Subject: Uncrewed runway inspection vehicle

Hello,

We run the technical department of an airport group. Our crews drive the runways between landings to look for loose objects. We want an uncrewed, battery-electric road vehicle that does this round, picks up what it finds and reports by radio link. We will build and maintain it in our own workshop, twenty a year.

It must reach 100 km/h to clear a runway quickly. Our technicians are equipped for 96 V traction, and we plan on 25 kW. We need three hours of patrol at 40 km/h, and a full charge within eight hours from a 230 V, 16 A outlet. Fully loaded, it must climb a 10 % ramp, turn round within 12 m, and pass over fittings 40 mm high with its suspension fully compressed.

To fit our garages it may be 1.8 m wide, 3.2 m long and 2.5 m high, aerials included. Empty and ready to run, it may weigh 800 kg.

At up to 15 km/h it should clear a strip 450 mm wide of stones, bolts and scrap up to 60 mm high, and hold 20 kg of it. Emptying it and replacing worn sweeping parts must be possible standing beside the vehicle, without a hoist.

An inspection camera must look out from at least 1.6 m and turn to any heading. The deck also carries 80 kg of our survey modules. These bolt down with M8 screws in two rows 540 mm apart, at 100 mm pitch.

People work near it. We want emergency stops within reach on both sides and at both ends, and a radio stop, to ISO 13849-1 PL d. If the link or the main supply fails, it must steer and brake itself to a halt and stay there.

It works outdoors all year, from -15 to +35 °C, in rain, spray and de-icing fluid.

Regards,
Airfield Technical Services

# The design

**What the numbers ask for**

I size everything for 900 kg: the 800 kg limit plus 80 kg of modules and 20 kg of debris. On a 10 % ramp that is 883 N, plus about 106 N of rolling drag. On tyres of 250 mm radius it makes 247 N·m at the axle. At 100 km/h I assume a drag area of 1 m². Air then takes 463 N and rolling 106 N, or 15.8 kW, so 25 kW is enough.

**Where the pickup goes**

The pickup decides the layout. Suction is the first idea. A 60 mm stone weighs 2.9 N and needs about 58 m/s of air to lift it. Through an opening of 450 x 60 mm that is 1.6 m³/s and over 3 kW of air power before losses. A roller brush does the job with a 750 W motor, so I take the brush.

Ahead of the front axle, the 740 mm long collector would stretch the vehicle from 2.84 to about 3.58 m. It therefore goes between the axles, on a wheelbase of 2,100 mm. The batteries move out to the sides: two boxes of 336 x 960 x 200 mm, each with two 4.5 kWh modules. All four in series give 96 V and 18 kWh.

**Frame**

The module rows are 540 mm apart, so I put the two top rails directly under them, in 60 x 60 x 4 mm 6063 box section. The 760 kg that the springs carry, spread over the wheelbase, bend the frame with 7.46 kN x 2.1 m / 8 = 1.96 kN·m. Two top rails alone would see about 62 MPa standing still and three times that over a bad joint, in an alloy that loses roughly half its strength beside welds. So there is a second level 365 mm lower: sills and battery rails, tied in by legs and cross members. The welded joints still need a strain-gauge test.

**Drive, steering and wheels**

Two direct hub motors would need 124 N·m each, continuously, and put their mass on the unsprung side at 100 km/h. One sprung motor behind a 7:1 reducer with differential needs 35 N·m. The bought electric axle is rated 260 N·m at the differential, against 247, and turns 7,400 rpm at top speed. Each jointed shaft carries half of the 680 N·m peak and is rated 500.

Every corner has two equal, parallel wishbones, 300 mm from pivot to ball, with 50 mm of travel down and 40 mm up. They hold camber through bump but let the wheels lean with the body in roll. The wheel rate is about 28 N/mm, so 100 kg of load sinks the vehicle 9 mm. Uprights are milled from 6061 and hubs turned from C45.

Turning both front tyres at a standstill takes about 100 N·m each. At full lock the shorter lever makes that 1.9 kN at the rack, which is rated 4 kN. Lock is about 30 degrees, and the outer front corner sweeps a circle of roughly 10.3 m.

**The collector**

The brush is 500 mm wide and 250 mm across. At 600 rpm its tips run at 7.9 m/s backwards. At 15 km/h the runway passes at 4.2 m/s, so the bristles overtake the debris by 3.7 m/s and throw it over a rubber lip and up a ramp into two bins. The front opening is 106 mm high. Under the brush's core there are 91 mm, and 76 mm once the brush has been set down its full 15 mm for wear. A magnet bar behind the brush catches steel that slips past.

The housing hangs on four parallel links. When sweeping it rides on two gauge wheels, and the actuator's pin runs free in slots. From its working height it can rise 74 mm and drop 46 mm against the frame. At full droop of all four corners the wheels hang 4 mm short of the ground, which I accept at sweeping speed. The gauge wheels do not swivel, so they scrub in bends. I estimate 55 kg for the collector. With 20 kg of debris the actuator pulls up to 1.25 kN at the bottom of its travel, against 1.5 kN rated, and its screw holds without power.

The collector's housing and bins are 304 stainless, mostly laser-cut sheet, and TIG welded.

**The camera above the deck**

A single mast would stand where the modules go. Instead two posts stand on the rear wheel pods and carry a crossbar. Braking at 1 g with a 35 kg gantry stresses the 90 x 150 x 4 mm posts by only about 2 MPa. The section is generous for strength, and the leads run up inside it. The camera's axis lies at 1,796 mm. At 100 km/h the wind pushes on it with about 6 N, under 0.5 N·m on either axis, so its 5 N·m worm drives have plenty in hand, and they hold without power.

**Making twenty a year**

Frame tubes are sawn, drilled and MIG welded. Panels are laser-cut and bent 5052. Injection tools make no sense for 40 fenders of each hand, so the outer shells are thermoformed ASA, which asks for draft, rounded edges and routed openings. The yellow band at the tail is a piece of its own, because the fender's tool cannot reach round the corner. Lamp housings, with their pockets and air openings, are printed in PA12.

**Power, cooling and stopping**

The 96 V path is 95 mm² cable under a 400 A main fuse. Two lockable isolators break the middle of the battery string. With one locked off, each pack still has 48 V between its own plugs, and the mains lead is live up to the charger, so both are unplugged for work on them.

Coolant runs through inverter, charger and motor to a radiator beside the motor. I estimate 3.4 kW of heat and 120 W/K, or 28 K over the air: 63 °C on the hottest day.

A 10 Ah backup battery carries the 24 V rail. At 78 A that is over 7 minutes of steering and braking after the main supply is gone. The parking brake is spring-applied. There are six stop buttons: one on each side, one on each front pod, one on each post. A certified safety controller reads them on two channels and drops two drive contactors.

Cables run under the deck to a junction block at each corner. Brake hoses are clipped along the lower wishbones and cross to the calipers in a free bow.

**Assembly and service**

Weld and coat the frame, then lower in radiator, drive unit and brake unit, and slide in the rack from the side. Hang the corners and the bench-built collector, and fit the electrics trays. Slide in the batteries, then add deck, pods, gantry, bays and shells, and the wheels last.

Bins and brush shells come out through the two middle deck panels. A module bolted across those panels must come off first, so modules belong over the ends. As drawn, the belt and the rubber lip are changed from below, over a pit or on a hoist. There the collector's 55 kg would hang overhead on one screw, so a sprung locking pin on each side, in a lug on the rear cross member, is first let into the collector's side plate. Even with full bins, either 10 mm pin alone carries it at under 40 MPa. Pulled back and turned, the pins stay out.

**Check against the brief**

- Width 1,595 mm, length about 2,840 mm, height 2,262 mm, against 1,800, 3,200 and 2,500: met.
- Mass: I carry 700 kg, with cables and fluids still to add. The 100 kg margin should cover them; to be weighed.
- 96 V and 25 kW: met. 100 km/h: met by calculation; to be tested.
- 10 % ramp: met, 247 of 260 N·m rated and 680 at peak.
- Patrol: about 4.2 kW at 40 km/h; 80 % of 18 kWh gives 3.4 h against 3; to be tested, also at -15 °C.
- Charging: 18 kWh at 3.3 kW is 5.5 h, somewhat more with losses, against 8 h: met.
- Turning: about 10.3 of 12 m, met.
- Ground clearance: the lowest screw heads stand just under 110 mm up. Under full load the tyres may flatten by about 20 mm, so 50 mm of wheel travel up would leave no margin over 40 mm. The dampers' bump stops therefore end it at 40 mm: 110 - 40 - 20 gives just under 50 mm, met by calculation. The ride is harsher for it; to be tested.
- Pickup: 500 mm wide and 76 mm high at worst, against 450 and 60: met. How well it clears at 15 km/h, and whether the bins fill evenly to 20 kg, is to be tested.
- Emptying from beside the vehicle: the bins lift out by hand, but about 600 mm in from the side. At that reach 20 kg in one bin can injure a back: missed. Each bin needs several small baskets that are lifted out singly. Their number and loaded weight have to be worked out, and they take up some room; whether 20 kg still fit, and the lifting itself, are to be tested. Brush change: the shells must come up through a gap 68 mm wide in plan, with their bristles bent; to be tested. Replacing the lip, which also wears, without a hoist: missed. It must be screwed onto the ramp from above, into fixed nuts, and come out after the bins and brush shells; reach and room under the bristles have to be worked out. The belt misses this too: its guard must open from above with the housing let down, and the reach under the top rail has to be worked out.
- Camera: 1,796 mm against 1,600, turning to every heading: met. Corner covers hide about 16° on each side and aerials a few degrees more: to look there, the vehicle must turn a little.
- Finding and reporting: a lidar and camera head and a 5G router are aboard; detection and coverage are to be tested.
- Modules: M8 at 100 mm pitch, rows 540 mm apart: met. Even at mid-wheelbase, 80 kg bend the top rails by only 13 MPa: met.
- Stops: the end buttons lie under 450 mm in, 796 and 865 mm up, and there is a radio stop: met. The side ones, 548 mm up, should rise above the 600 mm that ISO 13850 advises, on taller pillars. PL d isn't shown: it has to be calculated for each stop function. The halt after a failure: to be tested.
- Weather and -15 to +35 °C: to be tested. The modules have heaters and the power units are sealed, but the deck panels have no gasket. Electric axle, brake unit, steering, brush motor, lift actuator and most outside lamps and sensors still need a sealing class specified.

**Still open**

The model below doesn't show these changes yet, and both hold up its release:

- Bin baskets, because people could get hurt.
- Lip fixing and belt guard, because the brief demands what they give.

design.py (build123d, millimetres) builds the pieces and their assembly, and ends with product, the parts list, where each made piece names the folder of its shop programs. Its other words: bodies: what moves as one, the first standing still; joins: how the copies of a body hold; joints: a tree, each at 0 in the pose drawn; stops: copies that meet at the end of a range; loops: pins that close a linkage; couples: gears, screws, belts and cables; rolls: how it runs on the floor; springs: their two ends; cables: drawn only; order: each copy with the way it comes from, and how far; show: about six seconds of the product at work; along: threaded on before the wire is fixed; bends: pressed aside as the other moves; carries: the load of its use; yearly: how many are made in a year; spec: the ratings, loads, sizes and flows of such a product; drives: what moves each axis; tools: tool points with their payload. Part 1 of 8:

FILE: design.py
"""Runway inspection vehicle. x is to the right, y forward, z up; the origin is on the ground between the axles.
Pieces of a corner are drawn for the front right one, with y measured from its axle toward that end of the vehicle."""

import math
from functools import cache

from build123d import *


# ---- Running gear
AXLE_Y, HUB_Z, WHEEL_X = 1050, 250, 720
TYRE_W, RIM_SEAT_R, RIM_LIP_R, RIM_W, SPOKE_PAIRS = 155, 165, 183, 128, 5  # 155/55 R13
STUD_CIRCLE, STUDS, STUD_SEAT, PILOT_D = 100, 4, 12.5, 56  # 4 x 100 wheel fixing
KINGPIN_X, BALL_RISE, ARM, PIVOT_Y, WHEEL_TRAVEL, BUMP_TRAVEL = 670, 95, 300, 80, 50, 40  # down and up
BALL_INSET, BALL_LEAD = 40, 8  # the steering axis leans in 12 degrees and back 5: scrub radius 17, trail 21
ARM_SWING, BUMP_SWING = (math.degrees(math.asin(travel / ARM)) for travel in (WHEEL_TRAVEL, BUMP_TRAVEL))
ARM_Z = (HUB_Z - BALL_RISE, HUB_Z + BALL_RISE)
BALL_AT = (Vector(KINGPIN_X, BALL_LEAD, ARM_Z[0]), Vector(KINGPIN_X - BALL_INSET, -BALL_LEAD, ARM_Z[1]))
PIVOT_AT = tuple(Vector(ball.X - ARM, 0, ball.Z) for ball in BALL_AT)
BALL_R, TAPER_D, TAPER, TAPER_DRAW = 13, 16, 1 / 8, 0.2  # ball studs with a 1:8 taper, which an M12 nut draws 0.2 into its seat
TAPER_BORE, TAPER_PRESS, TAPER_FLANGE, TAPER_SEAT_L = 20, 0.06, (26, 2), 17.5  # their steel seats in the upright
ARM_TUBE, ARM_WALL, PIVOT_BLOCK, PIVOT_BLOCK_W, BUSH_D = 25, 2.5, 32, 32, 22
PIVOT_END_PLAY = 0.4  # of a sawn block between the collars of its sleeves
PIVOT_SHIM = (12.2, 25, 1.5)  # picked from 0 to 3 for each side of each fork, which takes up 3 of error between two weldments
EYE_R, EYE_BACK, BALL_HOUSING_D, EYE_PRESS, LEG_END_Y = 34, 30, 38, 0.05, 14.5
EYE_BORE = BALL_HOUSING_D - EYE_PRESS
BALL_GROOVE, BALL_CIRCLIP = (36, 1.85), (44, 1.75)  # DIN 471
LEG_FROM, LEG_TO = Vector(PIVOT_BLOCK / 2, PIVOT_Y), Vector(ARM - EYE_BACK, LEG_END_Y)
LEG_LENGTH = (LEG_TO - LEG_FROM).length
LEG_ANGLE = math.degrees(math.atan2(LEG_FROM.Y - LEG_TO.Y, LEG_TO.X - LEG_FROM.X))
CLEVIS_GAP, CLEVIS_WALL, CLEVIS_H, CLEVIS_L, CLEVIS_PIN, PIN_HOLE = 40, 6, 50, 44, 30, 12.2
CLEVIS_W = CLEVIS_GAP + 2 * CLEVIS_WALL
PIVOT_CHEEK_T, PIVOT_CHEEK_NOSE = 10, 22
STEER_ARM, TIE_INSET, TIE_RISE, RACK_TRAVEL, RACK_END, PINION_D = 132, 46, 32, 65, 300, 20
TIE_OUTER_X, TIE_Z = KINGPIN_X - TIE_INSET, HUB_Z + TIE_RISE
RACK_SETBACK, RACK_TUBE = 16, 46  # the rack lies behind the rod ends, so that its gaiters pass the frame's legs by 10
TIE_INNER_X, RACK_Y, PINION_X = TIE_OUTER_X - ARM, AXLE_Y - STEER_ARM - RACK_SETBACK, -110
TIE_INNER, TOE_INNER, TIE_OUTER = Vector(TIE_INNER_X, RACK_Y - AXLE_Y, TIE_Z), Vector(TIE_INNER_X, -STEER_ARM, TIE_Z), Vector(TIE_OUTER_X, -STEER_ARM, TIE_Z)
TIE_WAY, TIE_D, TIE_SOCKET_D = (TIE_OUTER - TIE_INNER).normalized(), 14, 30
FOLD, FOLD_DEPTH, BOOT_WALL, CUFF, CLIP_W, BOOT_KNEE = 12, 9, 2.5, 18, 7, 9  # rubber boots
CUFF_GRIP = 0.6  # a clip squeezes its cuff by so much, which is drawn into the seat
GAITER_FOLDS, TOE_BOOT_FOLDS, SPLINE_FOLDS = (8, 6), (1, 1), 3  # before and after the ball, and over the spline
RACK_FEET = [(x, y) for x in (-185, 185) for y in (-36, 36)]
# Upright and hub: distances outboard of the kingpin
WEB_IN, WEB_OUT, BOSS_OUT, BOSS_D, SHOULDER_D = 22, 44, 68, 90, 56
BEARING_BORE, BEARING_D, BEARING_IN, BEARING_OUT = 34, 64, 26, 63  # double-row hub bearing 34 x 64 x 37
SEAT_PRESS = 0.08  # aluminium gives up 0.056 of it when the brake warms the upright by 80 K
SEAT_BORE = BEARING_D - SEAT_PRESS
CIRCLIP_D, CIRCLIP_W = 67, 2.15  # DIN 472 groove
EAR_IN, EAR_OUT, EAR_HALF, STEER_HALF, STEER_TIP = 54, 72, 20, 9, 18
STEER_W, WEB_TIP_HALF, ROOT_R, EAR_CORNER_R, STEER_CORNER_R = 48, 16, 4, 2, 8  # ears and steering arm blend into the web
STEER_SPAN = (-STEER_ARM - STEER_TIP, -STEER_ARM - STEER_TIP + STEER_W)
BALL_SEAT = BALL_RISE - EAR_OUT
CALIPER_LUG, CALIPER_LUG_R, SENSOR_AT, SENSOR_L, ABS_TEETH = (68, 44), 13, -74, 40, 48  # the sensor counts the disc's teeth across 1
UPRIGHT = [(STEER_SPAN[0], WEB_TIP_HALF), (-34, EAR_OUT), (34, EAR_OUT), (84, 58)]  # upper half of the web
FLANGE_IN, FLANGE_OUT, FLANGE_D, HUB_NECK_D, HUB_NOSE, HUB_NUT_SEAT, HUB_NUT_ROOM = 75, 85, 130, 44, 103, 88, 46
HUB_PRESS, SPLINE_MINOR, SPLINE_MAJOR, SPLINE_W, SPLINES, SPLINE_PLAY = 0.035, 21, 25, 5, 6, 0.03  # ISO 14 splines 6 x 21 x 25
HUB_WASHER = (44, 21, 5)
DISC_D, DISC_IN, DISC_OUT, WHEEL_FACE, WHEEL_PAD, WHEEL_BOSS = 240, 63, 73, 91, 12, 25
# Coil-over damper: eyes in x and z, and distances up from the lower eye
DAMPER_FOOT, DAMPER_HEAD = Vector(560, 0, 382), Vector(470, 0, 683)
DAMPER_L, DAMPER_WAY = (DAMPER_HEAD - DAMPER_FOOT).length, (DAMPER_HEAD - DAMPER_FOOT).normalized()
DAMPER_D, DAMPER_TUBE_TOP, DAMPER_GUIDE, SPRING_SEAT, SEAT_D, SEAT_T, DAMPER_THREAD = 52, 190, 176, 66, 90, 8, (44, 110)
SPRING_D, SPRING_WIRE, SPRING_COILS, SPRING_FITTED, SPRING_FREE = 84, 11, 8, 200, 244
# Drive unit: pitch diameters of the two stages, 2.5:1 and 2.8:1
INPUT_D, LAY_WHEEL_D, LAY_PINION_D, CROWN_D = 60, 150, 55, 154
LAY_Y = (CROWN_D + LAY_PINION_D) / 2
MOTOR_Y = LAY_Y + (LAY_WHEEL_D + INPUT_D) / 2
DRIVE_FEET, FOOT_W, FOOT_T = [(-165, -60), (165, -60), (70, 370)], 56, 15
# Each foot lies between two rubbers on a through bolt, so that torque either way presses on rubber: 1320 N at the nose's peak is 0.8 MPa
MOUNT_D, MOUNT_H, MOUNT_SPIGOT, MOUNT_WASHER = 54, 30, 28, (10.5, 54, 5)
MOUNT_SLEEVE = (10.5, 18, 2 * MOUNT_H + FOOT_T)
MOTOR_PORTS, MOTOR_PORT_Z = [(-170, 385), (-40, 345)], 20  # coolant in and out
OUTER_CROSS_X, PLUNGE, PLUNGE_SPLINE, INNER_SPLINE = KINGPIN_X - 40, 12, 100, (28, 34, 7)  # the inner spline, ISO 14 6 x 28 x 34, slides 12 each way
AXLE_TUBE_END, OUTPUT_END, OUTPUT_BEARING, YOKE_NECK = 222, 234, (50, 80, 16), 36  # a 6010 bearing in the end of each axle tube carries the inner joint
SPLINE_CUFFS = [(AXLE_TUBE_END + 2, OUTPUT_END), (OUTPUT_END + SPLINE_FOLDS * FOLD + 3, OUTPUT_END + SPLINE_FOLDS * FOLD + 3 + CUFF)]
INNER_CROSS_X = OUTER_CROSS_X - ARM

# ---- Frame: welded 6063 sections
FRAME_BOTTOM, FRAME_TOP, RAIL_X, BULKHEAD_Y, FRAME_END, SIDE_X, TOP_RAIL_END = 115, 610, 270, 560, 1160, 700, 1330
TUBE, DEEP_TUBE, SMALL_TUBE, TUBE_WALL, TUBE_R, VENT = 60, 80, 40, 4, 2, 6.5
RIVET_NUT = {5: (7, 15, 12), 6: (9, 15, 15), 8: (11, 17, 17), 10: (13, 21, 21)}  # hole, length and depth by thread; M5 is closed, and keeps water out
LOW_TOP, HIGH_BOTTOM = FRAME_BOTTOM + DEEP_TUBE, FRAME_TOP - TUBE
RAIL_IN, RAIL_OUT = RAIL_X - TUBE / 2, RAIL_X + TUBE / 2
BAY_Y, WELL_Y = BULKHEAD_Y - TUBE / 2, BULKHEAD_Y + TUBE / 2
BAR_T, CRADLE_T, CRADLE_TOP, CRADLE_HOLES, TIE_BAR_Z, RACK_BAR_W = 15, 20, 145, (-165, -70, 70, 165), (155, 470), 100
BATTERY_RAIL_X, BATTERY_BOLT_Y, BATTERY_STOP_X, TOE_BLOCK = 365, 503, 625, (TUBE, 40, 110)
TOE_BLOCK_Y = AXLE_Y - PIVOT_Y - (TUBE + TOE_BLOCK[1]) / 2
CHEEK_T, TOWER_T, TOWER_TOP = 6, 12, 725
SPLASH_T, SPLASH = 2, [(303, 402), (303, 445), (524, 445), (524, 580)]
CHEEK = [(RAIL_OUT, 400), (330, 400), (530, 438), (530, 582), (650, 690), (650, TOWER_TOP - TOWER_T), (372, TOWER_TOP - TOWER_T), (372, 607), (RAIL_OUT, 607)]
SPLASH_Y = (WELL_Y, AXLE_Y - PIVOT_Y - CHEEK_T / 2)
LOOM_HOLE_D, EARTH_AT = 40, (212, 490)
LOOM_HOLE, JUNCTION_AT, JUNCTION_HOLES, JUNCTION_ENTRY, PIPE_LANE = (365, 545), (470, 672), 130, 426, (340, 210)
BULKHEAD_T, BULKHEAD_AT, BULKHEAD_HOLES, BULKHEAD_SLOT, SMALL_GROMMET_HOLE = 3, (480, 340), (260, 170), (420, 505, 190, 60), 14
TRAY_T, TRAY_FLOOR, TRAY_Y, TRAY_L, TRAY_SCREW_Y, TRAY_SCREW_Z = 4, 434, 850, 480, (680, 1020), 580
TRAY_SHIM = (6.4, 24, 3)  # picked from 1 to 5 for each screw, between tray and rail
TRAY_HALF = RAIL_IN - TRAY_SHIM[2]
BELLY_T, BELLY_END_Y, BELLY_SIDE_X = 2, (660, 1090), (380, 585)

# ---- Deck, doors and bays
DECK_T, DECK_HALF, DECK_END, DECK_WING = 3, 348, 1282, 672
DECK_Z = FRAME_TOP + DECK_T
DECK_RAIL, DECK_RAIL_END, DECK_PITCH = (30, 20), 1230, 100
DECK_RAIL_SCREW_Y, DECK_SCREW_Y = (-1150, -750, -250, 250, 750, 1150), range(-450, 451, 100)
DECK_IN, PANEL_GAP, PANEL_SCREW_X, PANEL_SCREW = RAIL_X - DECK_RAIL[0] / 2, 2, 200, 15  # four panels lift out between the rails
PANEL_SCREW_Y = (PANEL_SCREW, BULKHEAD_Y - PANEL_SCREW, BULKHEAD_Y + PANEL_SCREW, AXLE_Y + PIVOT_Y + PANEL_SCREW)
PULL, PULL_Y = (116, 46, 22), (280, 1000)  # a recessed pull in each panel
INTERLOCK, INTERLOCK_AT, INTERLOCK_SCREWS, INTERLOCK_TAG, INTERLOCK_SHELF = (64, 22, 13), (140, 50, 581), 48, (36, 22, 8), (72, 36, 10)  # under each middle panel
DOOR_T, DOOR_W, DOOR_Y, DOOR_SCREW, PILLAR_W, DOOR_SKIRT = 2, 482, 283, 195, 80, 62
DOOR_SCREW_Z = (LOW_TOP + SMALL_TUBE / 2, FRAME_TOP - SMALL_TUBE / 2)
SIDE_STOP_Z, ISOLATOR_Z, REFLECTOR_Z, REFLECTOR, BUTTON_HOLE = 548, 482, 255, (130, 45), 22.3
SWITCH_D, SWITCH_DEPTH, SWITCH_POLES = 50, 54, 26  # the isolator behind its pillar
BACKING_W, BACKING_T, BACKING_Z = 120, 6, (LOW_TOP + SMALL_TUBE + 5, FRAME_TOP - SMALL_TUBE - 4)
BAY_T, BAY_WALL_Y, BAY_Z, BAY_SCREW_X, BAY_LEAD_Z, BAY_CAMERA_X = 3, FRAME_END + BAR_T, (113, 548), 130, 528, 85
BAY_SIDE = ((403, 250), (432, 350))  # the slant that a bay's side shares with the bumper; places on it count from its first point
BAY_SIDE_WAY = (Vector(BAY_SIDE[1]) - Vector(BAY_SIDE[0])).normalized()
BAY_LIP, BAY_LIP_Z, BUMPER_SCREW, BUMPER_SCREW_Z = 78, (192, 338), 64, (215, 265, 315)
BAY_LAP, BAY_SEAM_SCREW, BAY_SEAM_Z = (-124, -92), -106, range(150, 511, 90)
BRACKET_Y, BRACKET_H, BRACKET_REACH, BRACKET_LEG, BRACKET_SCREW, BRACKET_SCREWS = 242, 80, 630, -80, -58, 52
HANGER_X, HANGER_T, HANGER_Z, HANGER_REACH, HANGER_SCREW_X, HANGER_SCREW_Z = 268, 3, (140, 466), 165, 244, (215, 335, 410)
HANGER_W, HANGER_PIN, HANGER_PITCH, WARNING_PLATE = 38, (24, 175), 25, (32, 210, 2)

# ---- Pods
POD_T, POD_IN, POD_OUT, POD_BACK, POD_END, POD_RIM = 3, 353, 669, -318, 200, 770
POD_TOP = TOWER_TOP + POD_T
POD_SCREW_Z, POD_SIDE_SCREWS, FENDER_LIP_SCREWS, FENDER_SCREW_Z = 759, (-240, -60, 112), (-200, 90), (240, 505)
POD_BACK_X, POD_BACK_SCREWS, POD_KNEE, POD_FOOT, WALL_T, POD_FLANGE = (353, 634), (397, 447, 540, 590), 738, -376, 2, (-262, 130)
POD_FOOT_X, POD_FOOT_SCREWS = 336, (-340, -190, -40, 110)
POD_PLAN = [(359.5, -311.5), (630, -311.5), (662.5, -275), (662.5, 140), (625, 180), (625, POD_END), (385, POD_END), (359.5, 172)]
LAMP_X, LAMP_Z, LAMP_D, LAMP_BODY, LAMP_DEPTH, LAMP_FACE, LAMP_SCREW = (462, 572), 672, 86, 76, 42, 213, 24
LAMP_HOUSING_X, LAMP_HOUSING_BACK, LAMP_HOUSING_FOOT, STRIP_SCREWS, STRIP_SCREW_Y = (POD_IN, 635), 152, 600, (400, 517), 184
STRIP_T, LED_BAR = 20, (400, 620)
STRIP = [(343, LAMP_HOUSING_BACK), (630, LAMP_HOUSING_BACK), (630, 222), (637, 222), (670, 189), (678, 197), (640, 235), (380, 235), (343, 192)]
STRIP_TOP = POD_TOP + STRIP_T
CAP_SKIRT, CAP_TOP, CAP_BOSSES, CAP_BOSS_D = STRIP_TOP + 0.5, 800, [(410, -260), (590, 122)], 25
CAP_SLOT, CAP_SLOT_R, INFILL_W, INFILL_TOP, INFILL_END, POD_STOP_Y = 98, 11, 90, 796, {"front": -26, "rear": -184}, -70
LED_LEAD_AT = (444, 130)
POD_SLOPE = Vector(0, POD_BACK - WALL_T / 2 - POD_FOOT, POD_KNEE - DECK_Z - 1).normalized()
POD_OUTWARD = Vector(0, -POD_SLOPE.Z, POD_SLOPE.Y)
CONTROLS_DOWN, INLET_X, RESET_X, TYPE_PLATE, TYPE_PLATE_X, TYPE_PLATE_SCREWS = 58, 512, 468, (62, 74, 1), 587, (52, 64)
POD_TAB, POD_TAB_T, POD_EDGE, POD_EDGE_DOWN, POD_EDGE_Z = (30, 118), 4, 12, (42, 74, 106), (640, 675, 710)

# ---- Formed shells. A form is a point inside it, its edge radius and its facets: a level such as ("z", 613),
# a line of the end, side or plan view such as ("xz", (795, 612), (720, 672)), or three corners.
SHELL = 3
FENDER_BOX = ((637, 800), (-524, 232), (200, POD_RIM))
FENDER = (
    ((700, 0, 450), 12, ("x", 795), ("xz", (795, 612), (720, 672)), ("xz", (795, 400), (757, 190)),  # wheel flare
     ((795, 232, 545), (725, 232, 605), (795, 130, 612)), ((640, 232, 611), (730, 232, 603), (730, 140, 672)),
     ((795, -150, 612), (795, -330, 450), (720, -195, 672)), ("xy", (795, -345), (730, -410)), ("x", 560), ("z", 120), ("y", 300)),
    ((660, 0, 600), 12, ("x", 730), ("xz", (677, 745), (728, 655)), ((640, 213, 728), (680, 172, 740), (650, 222, 612)),  # pod side
     ((677, -285, 745), (730, -345, 560), (640, -322, 745)), ("xy", (730, -440), (703, -470)), ("x", 560), ("z", 120), ("z", 800)),
    ((660, -400, 400), 10, ("x", 730), ("xy", (730, -435), (703, -468)), ("xz", (730, 600), (690, 628)), ("y", -250), ("x", 560), ("z", 120)),  # step
    ((660, -450, 400), 8, ("x", SIDE_X + SHELL), ("xz", (703, 618), (637, 625)), ("y", -300), ("y", -620), ("x", 560), ("z", 120)),  # flange
    ((640, 0, 740), 6, ("x", POD_OUT + SHELL), ("xy", (672, 160), (637, 195)), ("xy", (672, -280), (637, -315)), ("x", 560), ("z", 700), ("z", 820)),  # lip
)
ARCH, ARCH_R = [(-322, 150), (330, 150), (330, 390), (135, 572), (-135, 572), (-290, 430)], 30
CAP = (
    ((520, -50, 760), 10, ("z", CAP_TOP), ("xz", (342, 748), (346, 790)), ("xz", (685, 748), (682, 780)), ("yz", (233, 748), (230, 785)), ("yz", (-336, 748), (-333, 785)),
     ((685, 186, 748), (640, 233, 748), (682, 184, 790)), ((342, 190, 748), (379, 233, 748), (345, 188, 790)), ((685, -292, 748), (643, -336, 748), (682, -290, 790)),
     ("xz", (683, 774), (635, 800)), ("yz", (231, 780), (180, 800)), ("yz", (-334, 784), (-300, 800)), ("z", 700)),
    ((565, -90, 790), 8, ("z", 820), ("xz", (503, 820), (478, 797)), ("xz", (622, 820), (660, 784)), ("yz", (5, 820), (45, 797)), ("yz", (-190, 820), (-240, 797)), ("z", 770)),  # collar
)
RIM_AT, RIM_LEAN, FASCIA_Y, FASCIA_HALF, FASCIA_SCREW = (235, DECK_Z), 8, 348, 269, (16, 262)
NOSE = (("y", FASCIA_Y), ("z", DECK_Z), ("yz", (FASCIA_Y, 587), (298, DECK_Z)), ("yz", (FASCIA_Y, 492), (248, 470)), ("y", 180))
FASCIA = (((0, 300, 540), 10, *NOSE, ("x", -340), ("x", 340)),)
BRACE = ((272, FASCIA_Y, 500), (432, FASCIA_Y, 365), (272, 248, 472))
BUMPER_SIDES = (("xy", *BAY_SIDE), ("yz", (350, 182), (295, 160)), ((793, 250, 440), (752, 290, 215), (720, 340, 330)),
                ((752, 290, 225), (680, 295, 162), (680, 345, 200)), ("y", 180))
REAR_BUMPER = (
    ((600, 280, 380), 12, ("y", FASCIA_Y), ("xy", (720, FASCIA_Y), (788, 268)), ("xy", (788, 268), (792, 218)), ("z", 520), *BUMPER_SIDES),
    ((380, 300, 500), 10, *NOSE[:3], NOSE[4], BRACE, ("x", 200), ("x", 470), ("xz", (335, DECK_Z), (430, 520))),  # arm to the fascia
    ((590, 330, 345), 8, ("y", 364), ("yz", (364, 456), (345, 474)), ("yz", (364, 228), (345, 214)), ("xy", (444, 364), (438, 345)), ("xy", (720, 364), (748, 305)),
     ((704, 364, 228), (724, 364, 248), (706, 295, 200)), ("z", 505), ("y", 230)),  # bezel
    ((540, 330, 185), 6, ("y", 362), ("yz", (362, 186), (345, 198)), ("yz", (362, 178), (305, 168)), ("xy", (440, 362), (428, 320)), ("xy", (636, 362), (662, 320)), ("y", 305)),  # chin
)
RADAR_FLOOR, REAR_RADAR, FRONT_RADAR, RADAR_SCREW, SPACER_D, LEAD_HOLE = 295, (590, 352), (577, 487), 28, 16, 16  # an M12 plug passes the lead holes
RADAR_FRAME, RADAR_FRAME_SCREWS = (118, 104, 24), (102, 88)
REAR_RECESS = (((590, 340, 350), 10, ("y", RADAR_FLOOR), ("xy", (532, RADAR_FLOOR), (468, 364)), ("xy", (648, RADAR_FLOOR), (700, 364)),
                ("yz", (RADAR_FLOOR, 410), (364, 438)), ("yz", (RADAR_FLOOR, 294), (364, 248)), ("y", 400)),)
FRONT_BUMPER = (
    ((600, 280, 400), 12, ("y", 362), ("xy", (712, 362), (791, 268)), ("xy", (791, 268), (795, 218)), ("z", DECK_Z), ("yz", (362, 592), (320, DECK_Z)),
     ("xz", (722, DECK_Z), (795, 550)), *BUMPER_SIDES),
    ((380, 300, 520), 10, *NOSE[:3], NOSE[4], BRACE, ("x", 200), ("x", 470)),  # arm to the fascia
    ((560, 340, 200), 6, ("y", 376), ("yz", (376, 212), (358, 232)), ("yz", (376, 188), (315, 174)), ("xy", (442, 376), (428, 320)), ("xy", (672, 376), (718, 320)),
     ((650, 376, 188), (672, 376, 212), (688, 320, 200)), ("y", 312)),  # chin
    ((560, 350, 590), 6, ("y", 376), ("yz", (376, 584), (356, 577)), ("yz", (376, 598), (320, 606)), ("xy", (480, 376), (440, 330)), ("xy", (680, 376), (700, 350)), ("y", 320)),  # brow
)
FOG_LAMP_AT, FOG_FLOOR, FOG_LAMP, FOG_SCREW = (560, 292), 328, (140, 30, 52), 45
FRONT_RECESS = (
    ((577, 340, 487), 8, ("y", RADAR_FLOOR), ("xy", (515, RADAR_FLOOR), (452, 362)), ("xy", (640, RADAR_FLOOR), (692, 362)), ("yz", (RADAR_FLOOR, 550), (362, 572)),
     ("yz", (RADAR_FLOOR, 422), (362, 398)), ("y", 400)),
    ((560, 350, 292), 8, ("y", FOG_FLOOR), ("xy", (478, FOG_FLOOR), (470, 362)), ("xy", (642, FOG_FLOOR), (650, 362)), ("yz", (FOG_FLOOR, 326), (362, 336)),
     ("yz", (FOG_FLOOR, 258), (362, 254)), ("y", 400)),
)
RECESS_EDGE, BUMPER_IN = 4, FASCIA_HALF + 2
BAND_BOX, BAND_CUT = ((337, 800), (235, 360), (482, 630)), [(300, 450), (463, 450), (300, 607)]
BAND = (
    ((600, 290, 520), 12, ("y", FASCIA_Y + SHELL), ("xy", (723, 351), (793, 269)), ("xy", (793, 269), (797, 222)), ("yz", (351, 574), (235, 608)),
     ((795, 235, 550), (728, 235, 608), (750, 310, 560)), ("x", 280), ("z", 420), ("y", 180)),
    ((350, 300, 570), 10, ("y", FASCIA_Y + SHELL), ("yz", (351, 592), (303, 618)), ("yz", (303, 618), (235, 624)), ((372, 235, 624), (420, 235, 582), (366, 351, 612)), ("x", 280), ("z", 500), ("y", 180)),  # tip
)

# ---- Gantry
POST_X, POST_Y, POST_W, POST_DEPTH, POST_R, KINK_Z, POST_LEAN, POST_TOP, POST_CAP_T = 565, -100, 90, 150, 6, 1275, 30, 1730, 5
FOOT, FOOT_THICK, FOOT_BOLTS, POST_CABLE_HOLE, POST_STOP_Z = 160, 12, (130, 120), (0, -20, 44), 865
POST_FOOT_Z = POD_TOP + FOOT_THICK
POST_BASE_Y = -AXLE_Y - POST_Y
UPPER_POST_L = (POST_TOP - KINK_Z) / math.cos(math.radians(POST_LEAN))
BAR_TOP, BAR_Z, BAR_W, BAR_BOW, BAR_KINKS, BAR_BELLY, BAR_END_T, BAR_BOLTS = 1690, 1654, 110, 170, (250, 470), 16, 10, (76, 32)
BAR_TOP_T, BAR_WEB_T, BAR_END_H, BAR_FLOOR_Z, SOCKET_THREAD = 4, 3, 64, 1626, 22
POST_SLEEVE = (14, 2.5)
HATCH_Z = BAR_FLOOR_Z - BAR_WEB_T
BAR_HALF, BAR_END_Y = POST_X - POST_W / 2, POST_BASE_Y + round((BAR_Z - KINK_Z) * math.tan(math.radians(POST_LEAN)))
BAR_MID_Y = BAR_END_Y + BAR_BOW
POST_TOP_Y = POST_BASE_Y + (POST_TOP - KINK_Z) * math.tan(math.radians(POST_LEAN))
COVER, COVER_SCREW, HUB_BOX, HUB_WINDOW, HUB_SCREW = (88, 160, 92), 58, (52, 84, 36), (40, 70), 32
ANTENNA_BOX, ANTENNA_BOX_Z, ANTENNA_BOX_Y, ANTENNA_Y, ANTENNA_TOP = 80, 1660, -885, -850, 2262
ANTENNA_BOX_L = POST_BASE_Y + (ANTENNA_BOX_Z - KINK_Z) * math.tan(math.radians(POST_LEAN)) - POST_DEPTH / 2 / math.cos(math.radians(POST_LEAN)) - ANTENNA_BOX_Y
SATELLITE_AT, RADIO_ROD_AT, BEACON_AT, RADIO_AT = (-462, -722), (404, -652), (428, -712), (408, -683)
RADIO_BRACKET, RADIO_T, RADIO_Z = (62, 160, 44), 4, 1505
HATCH, HAND_HOLE, HATCH_SCREWS, HATCH_X = (170, 76), (130, 56), 150, 418  # in the crossbar's floor, under the antennas' sockets
HATCH_WAY = Vector(BAR_KINKS[1] - BAR_KINKS[0], -BAR_BOW).normalized()
HATCH_AT = Vector(BAR_KINKS[1], 0) + HATCH_WAY * ((HATCH_X - BAR_KINKS[1]) / HATCH_WAY.X)
HEAD_ARM, HEAD_Y, HEAD_Z, HEAD_SCREW, HEAD_LEAD_X = (60, 50, 3), -290, (1412, 1575), 22, 70
HEAD_ARM_Y = (BAR_MID_Y + BAR_W / 2, HEAD_Y + 45)
PAN_BODY, PAN_SCREW_R, TILT_Z, CAMERA_DIP = 70, 42, 1796, 22

# ---- Collector, raised; places in y and z
LIFT, LINK_FRAME_Y, LINK_Y, LINK_Z, LINK_T, LINK_W, LINK_BUSH = 160, 495, 200, (250, 420), 8, 36, 18
LINK_SLEEVE, LINK_JOURNAL, LINK_COLLAR, LINK_HOLE, LINK_WASHER = 11.4, 15.95, (26, 3), 10.2, (10.5, 30, 2.5)
LINK_L = math.hypot(LINK_FRAME_Y - LINK_Y, LIFT / 2)
SIDE_IN, SIDE_T, LINK_PLATE_T = 254, 4, 8
SIDE_OUT = SIDE_IN + SIDE_T
LINK_X = SIDE_OUT + (LINK_COLLAR[1] + LINK_SLEEVE) / 2
BRUSH_Y, BRUSH_Z, BRUSH_D, BRUSH_W, BRUSH_ROWS, BRUSH_SCREWS, BRUSH_SHAFT_D, BRUSH_SHAFT_X = 40, 235, 250, 500, 12, 150, 25, (-294, 329)
BRUSH_BEARING_BOLTS, BRUSH_MOTOR_Z, BRUSH_MOTOR_BOLTS, PULLEY_X, KEY = 76, 463, 70, (304, 326), (8, 7, 20, 4)  # PFL 205 flange bearing; DIN 6885 key and its depth
PULLEY_D = tuple(teeth * 5 / math.pi for teeth in (18, 90))  # HTD 5M
COLLECTOR_SIDE = [(-512, 142), (228, 142), (228, 520), (-40, 520), (-160, 384), (-512, 384)]
BRUSH_CORE, BRUSH_SCREW_SEAT = 60, 24
BEARING_PLATE, BEARING_HOLE, BEARING_FLANGE, INSERT_SCREW = (156, 84, 10), 60, 4, 17  # half of a PFL 205 lies behind its flange; its collar's screw, from the plate
BEARING_X = SIDE_OUT + BEARING_PLATE[2]
BRUSH_PRESS, BRUSH_SET, CARRIER_STUDS, CARRIER_STUD_L = 4, 15, 124, 25  # the bristles are pressed 4 onto the runway; brush and motor go down 15 more in slots as they wear
GUARD, GUARD_Z, GUARD_PILLAR_D, BELT_TAKE_UP, GUARD_SCREWS = (170, 366, 70.5), 325, 14, 8, [(BRUSH_Y + s * 65, 440) for s in (1, -1)]
GUARD_X, GUARD_ROOF_T, GUARD_ROOF_Z = SIDE_OUT + SIDE_T + GUARD[2], 2, GUARD_Z + GUARD[1] / 2 + 3
CROSS_TUBE, BIN_TUBES, LATCH_TUBE, LIFT_TUBE = 30, [(-440, 160), (-215, 160)], (-494, 363), (205, 235)
BIN, BIN_X, BIN_Y, BIN_FLOOR, BIN_MOUTH, BIN_T, BIN_SCREW_X, BIN_HANDLE = (227, 306, 203), 114, -325, 175, 93, 1.5, 150, (20, 187)
HOOD_Y, HOOD_Z, LIFT_TUBE_TOP = (BIN_Y + BIN[1] / 2 + 1, 122), BIN_FLOOR + BIN[2], LIFT_TUBE[1] + CROSS_TUBE / 2
BRUSH_DOOR = [(218, LIFT_TUBE_TOP + BIN_T / 2), (178, LIFT_TUBE_TOP + BIN_T / 2), (178, 312), (HOOD_Y[1] + 6, HOOD_Z + 1.5 * BIN_T), (HOOD_Y[1] - 15, HOOD_Z + 1.5 * BIN_T)]
FUNNEL = (Vector(SIDE_IN - 0.7, -95), Vector(BIN[0] - 5, HOOD_Y[0] + 0.5))
MAGNET, MAGNET_Z, CRADLE_X, GUIDE_TOP = (506, 40, 25), 149.5, 230.5, 205
GAUGE_D, GAUGE_W, GAUGE_HUB, GAUGE_Y = 125, 32, 46, -135  # the wheels are fixed, and hold the lip 5 above the runway
LOCKING_AT, LOCKING_LUG, LOCKING_D, LOCKING_HOLE = (-492, 165), (60, 50, 10), 20, 14  # a 10 mm pin holds the raised collector by each side plate
LOCKING_X = SIDE_OUT + 3 + LOCKING_LUG[2]  # the lug's outer face; the side plate passes its inner one by 3
SWEEP_DROP = BRUSH_Z - BRUSH_D / 2 + BRUSH_PRESS  # the bristles are drawn straight, also where the runway bends them
GAUGE_Z, BUFFER_X = SWEEP_DROP + GAUGE_D / 2, SIDE_IN + SIDE_T / 2
LIP_TIP, LIP_SLOPE, LIP_L, LIP_T, LIP_STRIP, LIP_SCREW = (-25, 124), math.radians(36), 54, 6, (20, 2), 42
LIP_SCREWS = [(110 * k, LIP_SCREW) for k in range(-2, 3)]
LIP_PLANE = Plane((0, *LIP_TIP), x_dir=(-1, 0, 0), z_dir=(0, math.sin(LIP_SLOPE), math.cos(LIP_SLOPE)))  # its y runs up the rubber lip
RAMP = [*[tuple(LIP_PLANE.from_local_coords((0, s, BIN_T / 2)))[1:] for s in (LIP_SCREW - LIP_STRIP[0] / 2, 80)], (HOOD_Y[0] + 0.3, BIN_FLOOR + BIN_MOUTH + 2)]
LIFT_FOOT, LIFT_HEAD = Vector(0, 270, 335), Vector(0, BULKHEAD_Y, HIGH_BOTTOM - CLEVIS_PIN)
LIFT_L, LIFT_WAY = (LIFT_HEAD - LIFT_FOOT).length, (LIFT_HEAD - LIFT_FOOT).normalized()
FLOAT, FLOAT_WAY, FLOAT_PIN, LUG_GAP, LIFT_BODY = 80, Vector(0, -1, -1).normalized(), 55, 42, 280
LIFT_SPAN, SWEEP_SPAN = (LIFT_HEAD - LIFT_FOOT + Vector(0, math.sqrt(LINK_L**2 - (drop - LIFT / 2) ** 2) - LINK_FRAME_Y + LINK_Y, drop) for drop in (LIFT, SWEEP_DROP))
LIFT_STROKE, SWEEP_STROKE = LIFT_SPAN.length - LIFT_L, SWEEP_SPAN.length - LIFT_L
SWEEP_FLOAT = SWEEP_SPAN.dot(FLOAT_WAY) + math.sqrt(LIFT_SPAN.length**2 - SWEEP_SPAN.cross(FLOAT_WAY).length ** 2)

# ---- Batteries and electrics
BATTERY_X, BATTERY_BOX, BATTERY_FLOOR, RUNNER, RUNNER_Y, BOX_T, LID_T, LID_SKIRT = 520, (336, 960, 200), 240, (355, 60, 5), 490, 3, 2, 26
SEAL_T, SEAL_GAP, LID_PLAY, BATTERY_LID_SCREW_Y, POWER_PLUG_H = 6, 4, 0.5, (-420, -140, 140, 420), 16  # the foam is squeezed by a third
MODULE, MODULE_Y, MODULE_SCREWS = (300, 420, 160), 225, (200, 340)
TERMINAL, TERMINAL_H, MONITOR_SOCKET, CHAIN_SOCKET, GROMMET_HOLE, BUS_BAR = (50, 45), 20, 120, 22, 20, (30, 120, 5)
PACK_SOCKET, PACK_CONNECTOR, PACK_PLUG, PACK_HANDLE = (-78, 150), (0, -190), (36, 45), (140, 280)
PACK_SOCKET_D, POWER_LEAD = 32, 18  # for 95 mm2
VENT_AT, VENT_D, GUIDE_D, PACK_DRAW = (-300, 45), 40, 13, 150  # a pack is drawn out to its stops, which come out once a trolley carries it
BOX_Y, BOX, ISOLATOR_H, ISOLATORS, LID_SCREW = 780, (380, 310, 110), 15, (340, 250), 100
BOX_FLOOR = TRAY_FLOOR + ISOLATOR_H + BOX_T
CONNECTOR_Z, CONNECTOR_Y, CONNECTOR_X, SUPPLY_D = BOX_FLOOR + 60, range(660, 920, 36), (19, -19), 25
FAN, FAN_AT, FAN_SCREWS, HEAT_SINK, HEAT_SINK_FINS = (120, 38), (75, 830), 105, (90, 190, 11), 15
CONNECTOR_HOLE, TERMINAL_STRIP, TERMINAL_STRIP_Z, TERMINAL_STRIP_SCREWS = 20.5, (350, 42, 16), 518, 320
BOARD, BOARD_AT, BOARD_T, STANDOFF = (140, 100), (-85, 869), 1.6, 12
BOARD_HOLES = [(x, y) for x in (-65, 0, 65) for y in (-45, 45)]
BOARD_TERMINALS = [(x, 42) for x in (-46, -19, 19, 46)] + [(x, -42) for x in (46, 19, -19, -46)]
UNIT_FOOT, UNIT_EAR = 4, 8
UNITS = {  # size, place on its floor, and its sockets: place, way out, diameter and, where it is drawn with an elbow plug on, the way that this points
    "Distribution box": ((340, 130, 85), (0, -700, TRAY_FLOOR), [((s * 170, y, 45), (s, 0, 0), d) for s in (1, -1) for y, d in ((45, 26), (-15, 16))]
                         + [((s * 170, y, 72), (s, 0, 0), 16) for s, y in ((1, -20), (1, -45), (-1, -20))]
                         + [((x, 35, 85), (0, 0, 1), d, (0, -1, 0)) for x, d in ((-88, 26), (-140, 26), (-42, 16), (120, 20), (150, 14))]),
    "Inverter": ((170, 220, 70), (-115, -970, TRAY_FLOOR), [((x, -88, 70), (0, 0, 1), d, (0, 1, 0)) for x, d in ((27, 26), (-25, 26), (73, 16))] + [((-70, 110, 50), (0, 1, 0), 20)]
                 + [((x, 50, 70), (0, 0, 1), 24) for x in (-50, 0, 52)]),
    "Charger": ((170, 220, 70), (115, -970, TRAY_FLOOR), [((x, -88, 70), (0, 0, 1), d, (0, 1, 0)) for x, d in ((5, 20), (65, 20), (35, 14))]),
    "Header tank": ((100, 56, 150), (40, -804, TRAY_FLOOR), [((15, 0, 150), (0, 0, 1), 44)]),
    "Converter": ((160, 90, 95), (127, 1040, TRAY_FLOOR), [((13, 45, 78), (0, 1, 0), 24, (-1, 0, 0)), ((58, 45, 60), (0, 1, 0), 16, (0, 0, -1))]),
    "Backup battery": ((166, 90, 150), (-127, 1040, TRAY_FLOOR), [((-12, 45, 78), (0, 1, 0), 24, (1, 0, 0))]),
    "Vision computer": ((130, 170, 50), (75, 835, BOX_FLOOR), [((x, -65, 50), (0, 0, 1), 12) for x in (-30, -5, 20)]),
    "Vehicle controller": ((110, 70, 28), (-85, 730, BOX_FLOOR), [((x, 0, 28), (0, 0, 1), 12) for x in (-35, 0, 35)]),
    "Safety controller": ((110, 45, 36), (-85, 792, BOX_FLOOR), [((x, 0, 36), (0, 0, 1), 12) for x in (-27, 9, 27)]),
    "Router": ((110, 70, 28), (75, 692, BOX_FLOOR), [((x, 0, 28), (0, 0, 1), 12) for x in (-40, 0)]),
    "Position receiver": ((70, 44, 22), (-70, 669, BOX_FLOOR), [((x, 0, 22), (0, 0, 1), 10) for x in (-20, 20)]),
}
SOCKET_L, ELBOW, PHASE_Y, TRAY_WINDOW = 12, (26, 40), -800, ((640, 936), (458, 545))
SMALL_FAN, SMALL_FAN_AT, SMALL_FAN_SCREWS, CONVERTER_FINS = (80, 38), (110, 955), 71.5, (86, 50)
FAN_HOLES = [(x + a * pitch / 2, y + b * pitch / 2) for (x, y), pitch in ((FAN_AT, FAN_SCREWS), (SMALL_FAN_AT, SMALL_FAN_SCREWS)) for a in (-1, 1) for b in (-1, 1)]
HOSE_BORE, HOSE_D, VENT_BORE, VENT_HOSE_D, STUB_L, PORT_RISE = 16, 23, 8, 13, 30, 34  # EPDM coolant hose 16 x 23 and vent hose 8 x 13, on stubs of their bore
HOSE_Z = TRAY_FLOOR - PORT_RISE
PORTS = {  # hose stubs: place on the unit, way out, bore and the way that an elbow points; those underneath reach through windows in the tray
    "Inverter": [((-65, -80, 0), (0, 0, -1), HOSE_BORE, (0, 1, 0)), ((5, -80, 0), (0, 0, -1), HOSE_BORE, (1, 0, 0)), ((85, -65, 61), (1, 0, 0), VENT_BORE, (0, 1, 0))],
    "Charger": [((-5, -80, 0), (0, 0, -1), HOSE_BORE, (-1, 0, 0)), ((50, -80, 0), (0, 0, -1), HOSE_BORE, (0, 1, 0))],
    "Header tank": [((20, -10, 0), (0, 0, -1), HOSE_BORE, (0, 1, 0)), ((-36, -28, 135), (0, -1, 0), VENT_BORE)],
}
# The radiator stands in the right side of the motor bay. Its sizes count from the middle of its fan, on the inner face of its panel.
RADIATOR_AT, RADIATOR_Z, RADIATOR_CORE, RADIATOR_TANK, SHROUD = Vector(286, -735, 302), (-102, 120), (50, 230), 25, 14
RADIATOR_FAN, RADIATOR_SCREWS, RADIATOR_PANEL_T = (194, 34), (210, 160), 4
RADIATOR_PORTS = [Vector(-SHROUD - RADIATOR_CORE[0], (RADIATOR_CORE[1] + RADIATOR_TANK) / 2, z) for z in (-32, 38, HOSE_Z - RADIATOR_AT.Z)]  # in, out, and from the header tank
RADIATOR_PLUG = Vector(-SHROUD, -RADIATOR_PORTS[0].Y, RADIATOR_Z[1])
PUMP_PORTS = [((-42, -70, 37), (0, -1, 0), HOSE_BORE), ((-20, -52, 82), (0, 0, 1), HOSE_BORE)]  # in and out
BRAKE_UNIT_Y, BRAKE_UNIT_FEET, MID_RADAR_Z = 680, (CRADLE_HOLES[1], CRADLE_HOLES[3]), 170

FRONT, REAR, SIDES, ENDS, ONCE = [(1, 1), (-1, 1)], [(1, -1), (-1, -1)], [(1, 1), (-1, 1)], [(1, 1), (-1, -1)], [(1, 1)]
CORNERS = FRONT + REAR
CORNER_NAMES = ["front right", "front left", "rear right", "rear left"]
X, Y, Z = Vector(1, 0, 0), Vector(0, 1, 0), Vector(0, 0, 1)
INTO_BAY = Z.cross(BAY_SIDE_WAY)
CUT, KEEP = Mode.SUBTRACT, Mode.INTERSECT


# ---------------------------------------------------------------- features that many pieces share
def span(size, middle=0):
    return middle - size / 2, middle + size / 2


def grid(across, along, x=0, y=0):
    """The four corners of a rectangular hole pattern."""
    return [(a, b) for a in span(across, x) for b in span(along, y)]


def block(x, y, z, mode=Mode.ADD):
    with Locations((min(x), min(y), min(z))):
        Box(*(abs(b - a) for a, b in (x, y, z)), align=Align.MIN, mode=mode)


def rod(d, start, way, length, mode=Mode.ADD):
    with Locations(Plane(start, z_dir=way)):
        Cylinder(d / 2, length, align=(Align.CENTER, Align.CENTER, Align.MIN), mode=mode)


def holes(d, starts, way, depth):
    with Locations(*[Plane(start, z_dir=way) for start in starts]):
        Cylinder(d / 2, depth, align=(Align.CENTER, Align.CENTER, Align.MIN), mode=CUT)


def outline(plane, points, radius=0):
    """A polygon on a plane, with its corners rounded."""
    turn = sum(a[0] * b[1] - a[1] * b[0] for a, b in zip(points, [*points[1:], points[0]]))
    with BuildSketch(plane) as sketch:
        Polygon(*(points if turn > 0 else points[::-1]), align=None)
        if radius:
            fillet(sketch.vertices(), radius)
    return sketch.sketch


def rounded(plane, x, y, radius):
    return outline(plane, [(x[0], y[0]), (x[1], y[0]), (x[1], y[1]), (x[0], y[1])], radius)


def turned(profile, axis=Axis.Z, mode=Mode.ADD):
    """A profile of (radius, place along the axis), turned about that axis."""
    normal = (Z if abs(axis.direction.Z) < 0.5 else X).cross(axis.direction)
    revolve(outline(Plane(axis.position, x_dir=axis.direction.cross(normal), z_dir=normal), profile), axis, mode=mode)


def box_section(plane, w, h, wall=TUBE_WALL, r=TUBE_R):
    with BuildSketch(plane) as sketch:
        RectangleRounded(w, h, r)
        if r > wall:
            RectangleRounded(w - 2 * wall, h - 2 * wall, r - wall, mode=CUT)
        else:
            Rectangle(w - 2 * wall, h - 2 * wall, mode=CUT)
    return sketch.sketch


def bent_section(plane, points, t, r=None):
    """Sheet of thickness t whose middle follows the points, with bends of inside radius r."""
    with BuildLine() as middle:
        FilletPolyline(*points, radius=(r or t) + t / 2)
    edges = middle.wire().order_edges()
    sides = []
    for shift in (t / 2, -t / 2):
        beside = lambda e, u: e @ u + Z.cross(e % u) * shift
        sides.append([Edge.make_line(beside(e, 0), beside(e, 1)) if e.geom_type == GeomType.LINE else Edge.make_three_point_arc(*(beside(e, u) for u in (0, 0.5, 1))) for e in edges])
    ends = [Edge.make_line(sides[0][k] @ u, sides[1][k] @ u) for k, u in ((0, 0), (-1, 1))]
    with BuildSketch(plane) as sketch:
        make_face([*sides[0], *sides[1], *ends])
    return sketch.sketch


def folded_box(size, t):
    """An open box on z = 0: the floor with two side walls, then two end walls that close the corners."""
    w, l, h = size
    bend, gap = 2 * t + 0.5 * t, 0.3
    extrude(bent_section(Plane.XZ, [(-(w - t) / 2, h), (-(w - t) / 2, t / 2), ((w - t) / 2, t / 2), ((w - t) / 2, h)], t), l / 2 - bend, both=True)
    extrude(bent_section(Plane.YZ, [(-(l - t) / 2, h), (-(l - t) / 2, t / 2), ((l - t) / 2, t / 2), ((l - t) / 2, h)], t), w / 2 - bend, both=True)
    for s in (1, -1):
        block((s * (w / 2 - t), s * w / 2), span(l - 2 * t - 2 * gap), (bend, h))
        block(span(w - 2 * t - 2 * gap), (s * (l / 2 - t), s * l / 2), (bend, h))


def facet_plane(facet, inside):
    """The plane of a facet, looking away from the point inside."""
    if isinstance(facet[0], str):
        axes, *spots = facet
        points = [Vector(*(dict(zip(axes, spot if isinstance(spot, tuple) else (spot,))).get(a, 0) for a in "xyz")) for spot in spots]
        points += [points[0] + way for a, way in zip("xyz", (X, Y, Z)) if a not in axes]
    else:
        points = [Vector(corner) for corner in facet]
    normal = (points[1] - points[0]).cross(points[2] - points[0]).normalized()
    return Plane(points[0], z_dir=normal if normal.dot(points[0] - Vector(inside)) > 0 else -normal)


@cache
def faceted(form, inset):
    """A block cut to its facets, with rounded edges, and set in all round."""
    inside, radius, *facets = form
    with BuildPart() as lump:
        with Locations(inside):
            Box(1800, 1800, 1800)
        for facet in facets:
            split(bisect_by=facet_plane(facet, inside).offset(-radius), keep=Keep.BOTTOM)
        offset(amount=radius - inset, kind=Kind.ARC)
    return lump.part


@cache
def shell_body(forms, inset, recesses=()):
    """The solid that a formed shell covers: its outside at inset 0, its tool at inset SHELL."""
    with BuildPart() as body:
        for form in forms:
            add(faceted(form, inset))
        for recess in recesses:
            add(faceted(recess, -inset), mode=CUT)
            face = min((f for f in body.faces().filter_by(Plane.XZ) if f.inner_wires() and f.normal_at().Y > 0), key=lambda f: -f.center().Y)
            mouth = min(face.inner_wires(), key=lambda w: (w.bounding_box().center() - Vector(recess[0])).length)
            fillet(mouth.edges(), RECESS_EDGE + SHELL - inset)
    return body.part


def formed(forms, recesses=()):
    add(shell_body(forms, 0, recesses))
    add(shell_body(forms, SHELL, recesses), mode=CUT)


def on_bay_side(along, z, depth=0):
    """A point on a bay's side, from the axle; depth goes from the bumper's face into the bay."""
    return Vector(*BAY_SIDE[0], z) + BAY_SIDE_WAY * along + INTO_BAY * depth


def other_hand(piece, plane=Plane.YZ):
    with BuildPart() as part:
        add(piece)
        mirror(about=plane, mode=Mode.REPLACE)
    return part.part


# ---------------------------------------------------------------- formed shells
RIM_PLANE = Plane((0, *RIM_AT), x_dir=X, z_dir=(0, math.cos(math.radians(RIM_LEAN)), math.sin(math.radians(RIM_LEAN))))


@cache
def make_fender_a():
    with BuildPart() as part:
        formed(FENDER)
        block(*FENDER_BOX, KEEP)
        extrude(outline(Plane.YZ.offset(FENDER_BOX[0][0] - 10), ARCH, ARCH_R), 200, mode=CUT)
        holes(5.5, [(POD_OUT - 1, y, POD_SCREW_Z) for y in FENDER_LIP_SCREWS], X, SHELL + 2)
        holes(6.6, [(SIDE_X - 1, BULKHEAD_Y - AXLE_Y, z) for z in FENDER_SCREW_Z], X, SHELL + 2)
    return part.part


def make_fender_b():
    return other_hand(make_fender_a())


def cap_slot():
    return span(CAP_SLOT, POST_X), (-420, POST_Y + POST_DEPTH / 2 + 4)


@cache
def make_cap_a():
    with BuildPart() as part:
        formed(CAP)
        split(bisect_by=Plane.XY.offset(CAP_SKIRT))
        extrude(rounded(Plane.XY.offset(CAP_SKIRT - 1), *cap_slot(), CAP_SLOT_R), 100, mode=CUT)
    return part.part


def make_cap_b():
    return other_hand(make_cap_a())

@cache
def make_fascia():
    with BuildPart() as part:
        formed(FASCIA)
        split(bisect_by=RIM_PLANE)
        block(span(2 * FASCIA_HALF), (0, 400), (400, 700), KEEP)
        holes(5.5, [(s * (RAIL_X - FASCIA_SCREW[0]), FASCIA_SCREW[1], DECK_Z + 1) for s in (1, -1)], -Z, SHELL + 2)
    return part.part


def bumper(forms, recesses, radar):
    formed(forms, recesses)
    split(bisect_by=RIM_PLANE)
    split(bisect_by=Plane.YZ.offset(BUMPER_IN))
    holes(5.5, [(RAIL_X + FASCIA_SCREW[0], FASCIA_SCREW[1], DECK_Z + 1)], -Z, SHELL + 2)
    holes(6.6, [(x, RADAR_FLOOR + 1, radar[1]) for x in span(2 * RADAR_SCREW, radar[0])], -Y, SHELL + 2)
    holes(LEAD_HOLE, [(radar[0], RADAR_FLOOR + 1, radar[1])], -Y, SHELL + 2)
    holes(RIVET_NUT[5][0], [on_bay_side(BUMPER_SCREW, z, 1) for z in BUMPER_SCREW_Z], -INTO_BAY, SHELL + 2)


@cache
def make_rear_bumper_left():
    with BuildPart() as part:
        bumper(REAR_BUMPER, REAR_RECESS, REAR_RADAR)
    return part.part


def make_rear_bumper_right():
    return other_hand(make_rear_bumper_left())


@cache
def make_front_bumper_right():
    with BuildPart() as part:
        bumper(FRONT_BUMPER, FRONT_RECESS, FRONT_RADAR)
        holes(3.4, [(x, RADAR_FLOOR + 1, z) for x, z in grid(*RADAR_FRAME_SCREWS[::-1], *FRONT_RADAR)], -Y, SHELL + 2)
        holes(5.5, [(x, FOG_FLOOR + 1, FOG_LAMP_AT[1]) for x in span(2 * FOG_SCREW, FOG_LAMP_AT[0])], -Y, SHELL + 2)
        holes(LEAD_HOLE, [(FOG_LAMP_AT[0], FOG_FLOOR + 1, FOG_LAMP_AT[1])], -Y, SHELL + 2)
    return part.part


def make_front_bumper_left():
    return other_hand(make_front_bumper_right())


@cache
def make_tail_band_left():
    # Formed apart from the fender, whose tool could not reach round the corner
    with BuildPart() as part:
        formed(BAND)
        block(*BAND_BOX, KEEP)
        extrude(outline(Plane.XZ.offset(-400), BAND_CUT), 200, mode=CUT)
    return part.part


def make_tail_band_right():
    return other_hand(make_tail_band_left())


# ---------------------------------------------------------------- frame, all
def tube_along(plane, w, h, length, wall=TUBE_WALL, r=TUBE_R):
    extrude(box_section(plane, w, h, wall, r), length / 2, both=True)


def wall_holes(d, places, face, half, wall=TUBE_WALL):
    """Holes through one wall of a box section, in the face that looks along face."""
    holes(d, [Vector(place) + face * half for place in places], -face, wall)


def nut_holes(thread_, places, face, half):
    wall_holes(RIVET_NUT[thread_][0], places, face, half)


def make_rivet_nut(thread_):
    # Its thin sunk head and its bulge are left out
    hole, length, depth = RIVET_NUT[thread_]
    with BuildPart() as part:
        rod(hole + 0.02, (0, 0, 0), -Z, length)
        holes(thread_, [(0, 0, 0)], -Z, depth)
    return part.part


def make_top_rail():
    with BuildPart() as part:
        tube_along(Plane.XZ, TUBE, TUBE, 2 * TOP_RAIL_END)
        nut_holes(6, [(0, y, 0) for y in DECK_RAIL_SCREW_Y], Z, TUBE / 2)
        nut_holes(5, [(x, y, 0) for x, y in grid(2 * FASCIA_SCREW[0], 2 * (AXLE_Y + FASCIA_SCREW[1]))], Z, TUBE / 2)
        nut_holes(6, [(0, s * y, 0) for y in TRAY_SCREW_Y for s in (1, -1)], -X, TUBE / 2)
        nut_holes(6, [(BUFFER_X - RAIL_X, 0, 0)], -Z, TUBE / 2)
    return part.part


def make_axle_rail():
    with BuildPart() as part:
        tube_along(Plane.XZ, TUBE, DEEP_TUBE, FRAME_END - WELL_Y)
        nut_holes(6, [(0, y - (FRAME_END + WELL_Y) / 2, 0) for y in BELLY_END_Y], -Z, DEEP_TUBE / 2)
        wall_holes(VENT, [(0, 0, 0)], -Z, DEEP_TUBE / 2)
    return part.part


def make_main_cross_member():
    with BuildPart() as part:
        tube_along(Plane.YZ, TUBE, DEEP_TUBE, 2 * SIDE_X)
        for s in (1, -1):
            split(bisect_by=Plane((s * SIDE_X, 0, DEEP_TUBE / 2), z_dir=(-s, 0, 1)))
        nut_holes(6, [(s * x, 0, 0) for x in BELLY_SIDE_X for s in (1, -1)], -Z, DEEP_TUBE / 2)
    return part.part


def make_deck_cross_member():
    with BuildPart() as part:
        tube_along(Plane.YZ, TUBE, TUBE, 2 * RAIL_IN)
        nut_holes(6, [(x, y, 0) for x, y in grid(2 * PANEL_SCREW_X, 2 * PANEL_SCREW)], Z, TUBE / 2)
    return part.part


def make_outrigger():
    with BuildPart() as part:
        tube_along(Plane.YZ, TUBE, TUBE, SIDE_X - RAIL_OUT)
    return part.part


def make_leg():
    with BuildPart() as part:
        tube_along(Plane.XY, TUBE, TUBE, HIGH_BOTTOM - LOW_TOP)
        wall_holes(VENT, [(0, 0, 0)], -X, TUBE / 2)
    return part.part


def make_corner_post():
    with BuildPart() as part:
        tube_along(Plane.XY, TUBE, TUBE, HIGH_BOTTOM - LOW_TOP)
        nut_holes(6, [(0, 0, z - (HIGH_BOTTOM + LOW_TOP) / 2) for z in FENDER_SCREW_Z], X, TUBE / 2)
    return part.part


def side_rail():
    tube_along(Plane.XZ, SMALL_TUBE, SMALL_TUBE, 2 * BAY_Y)
    nut_holes(8, [(0, y, 0) for y in (0, *span(2 * DOOR_SCREW, DOOR_Y), *span(2 * DOOR_SCREW, -DOOR_Y))], X, SMALL_TUBE / 2)


def make_side_rail():
    with BuildPart() as part:
        side_rail()
        nut_holes(6, [(0, y, 0) for y in DECK_SCREW_Y], Z, SMALL_TUBE / 2)
    return part.part
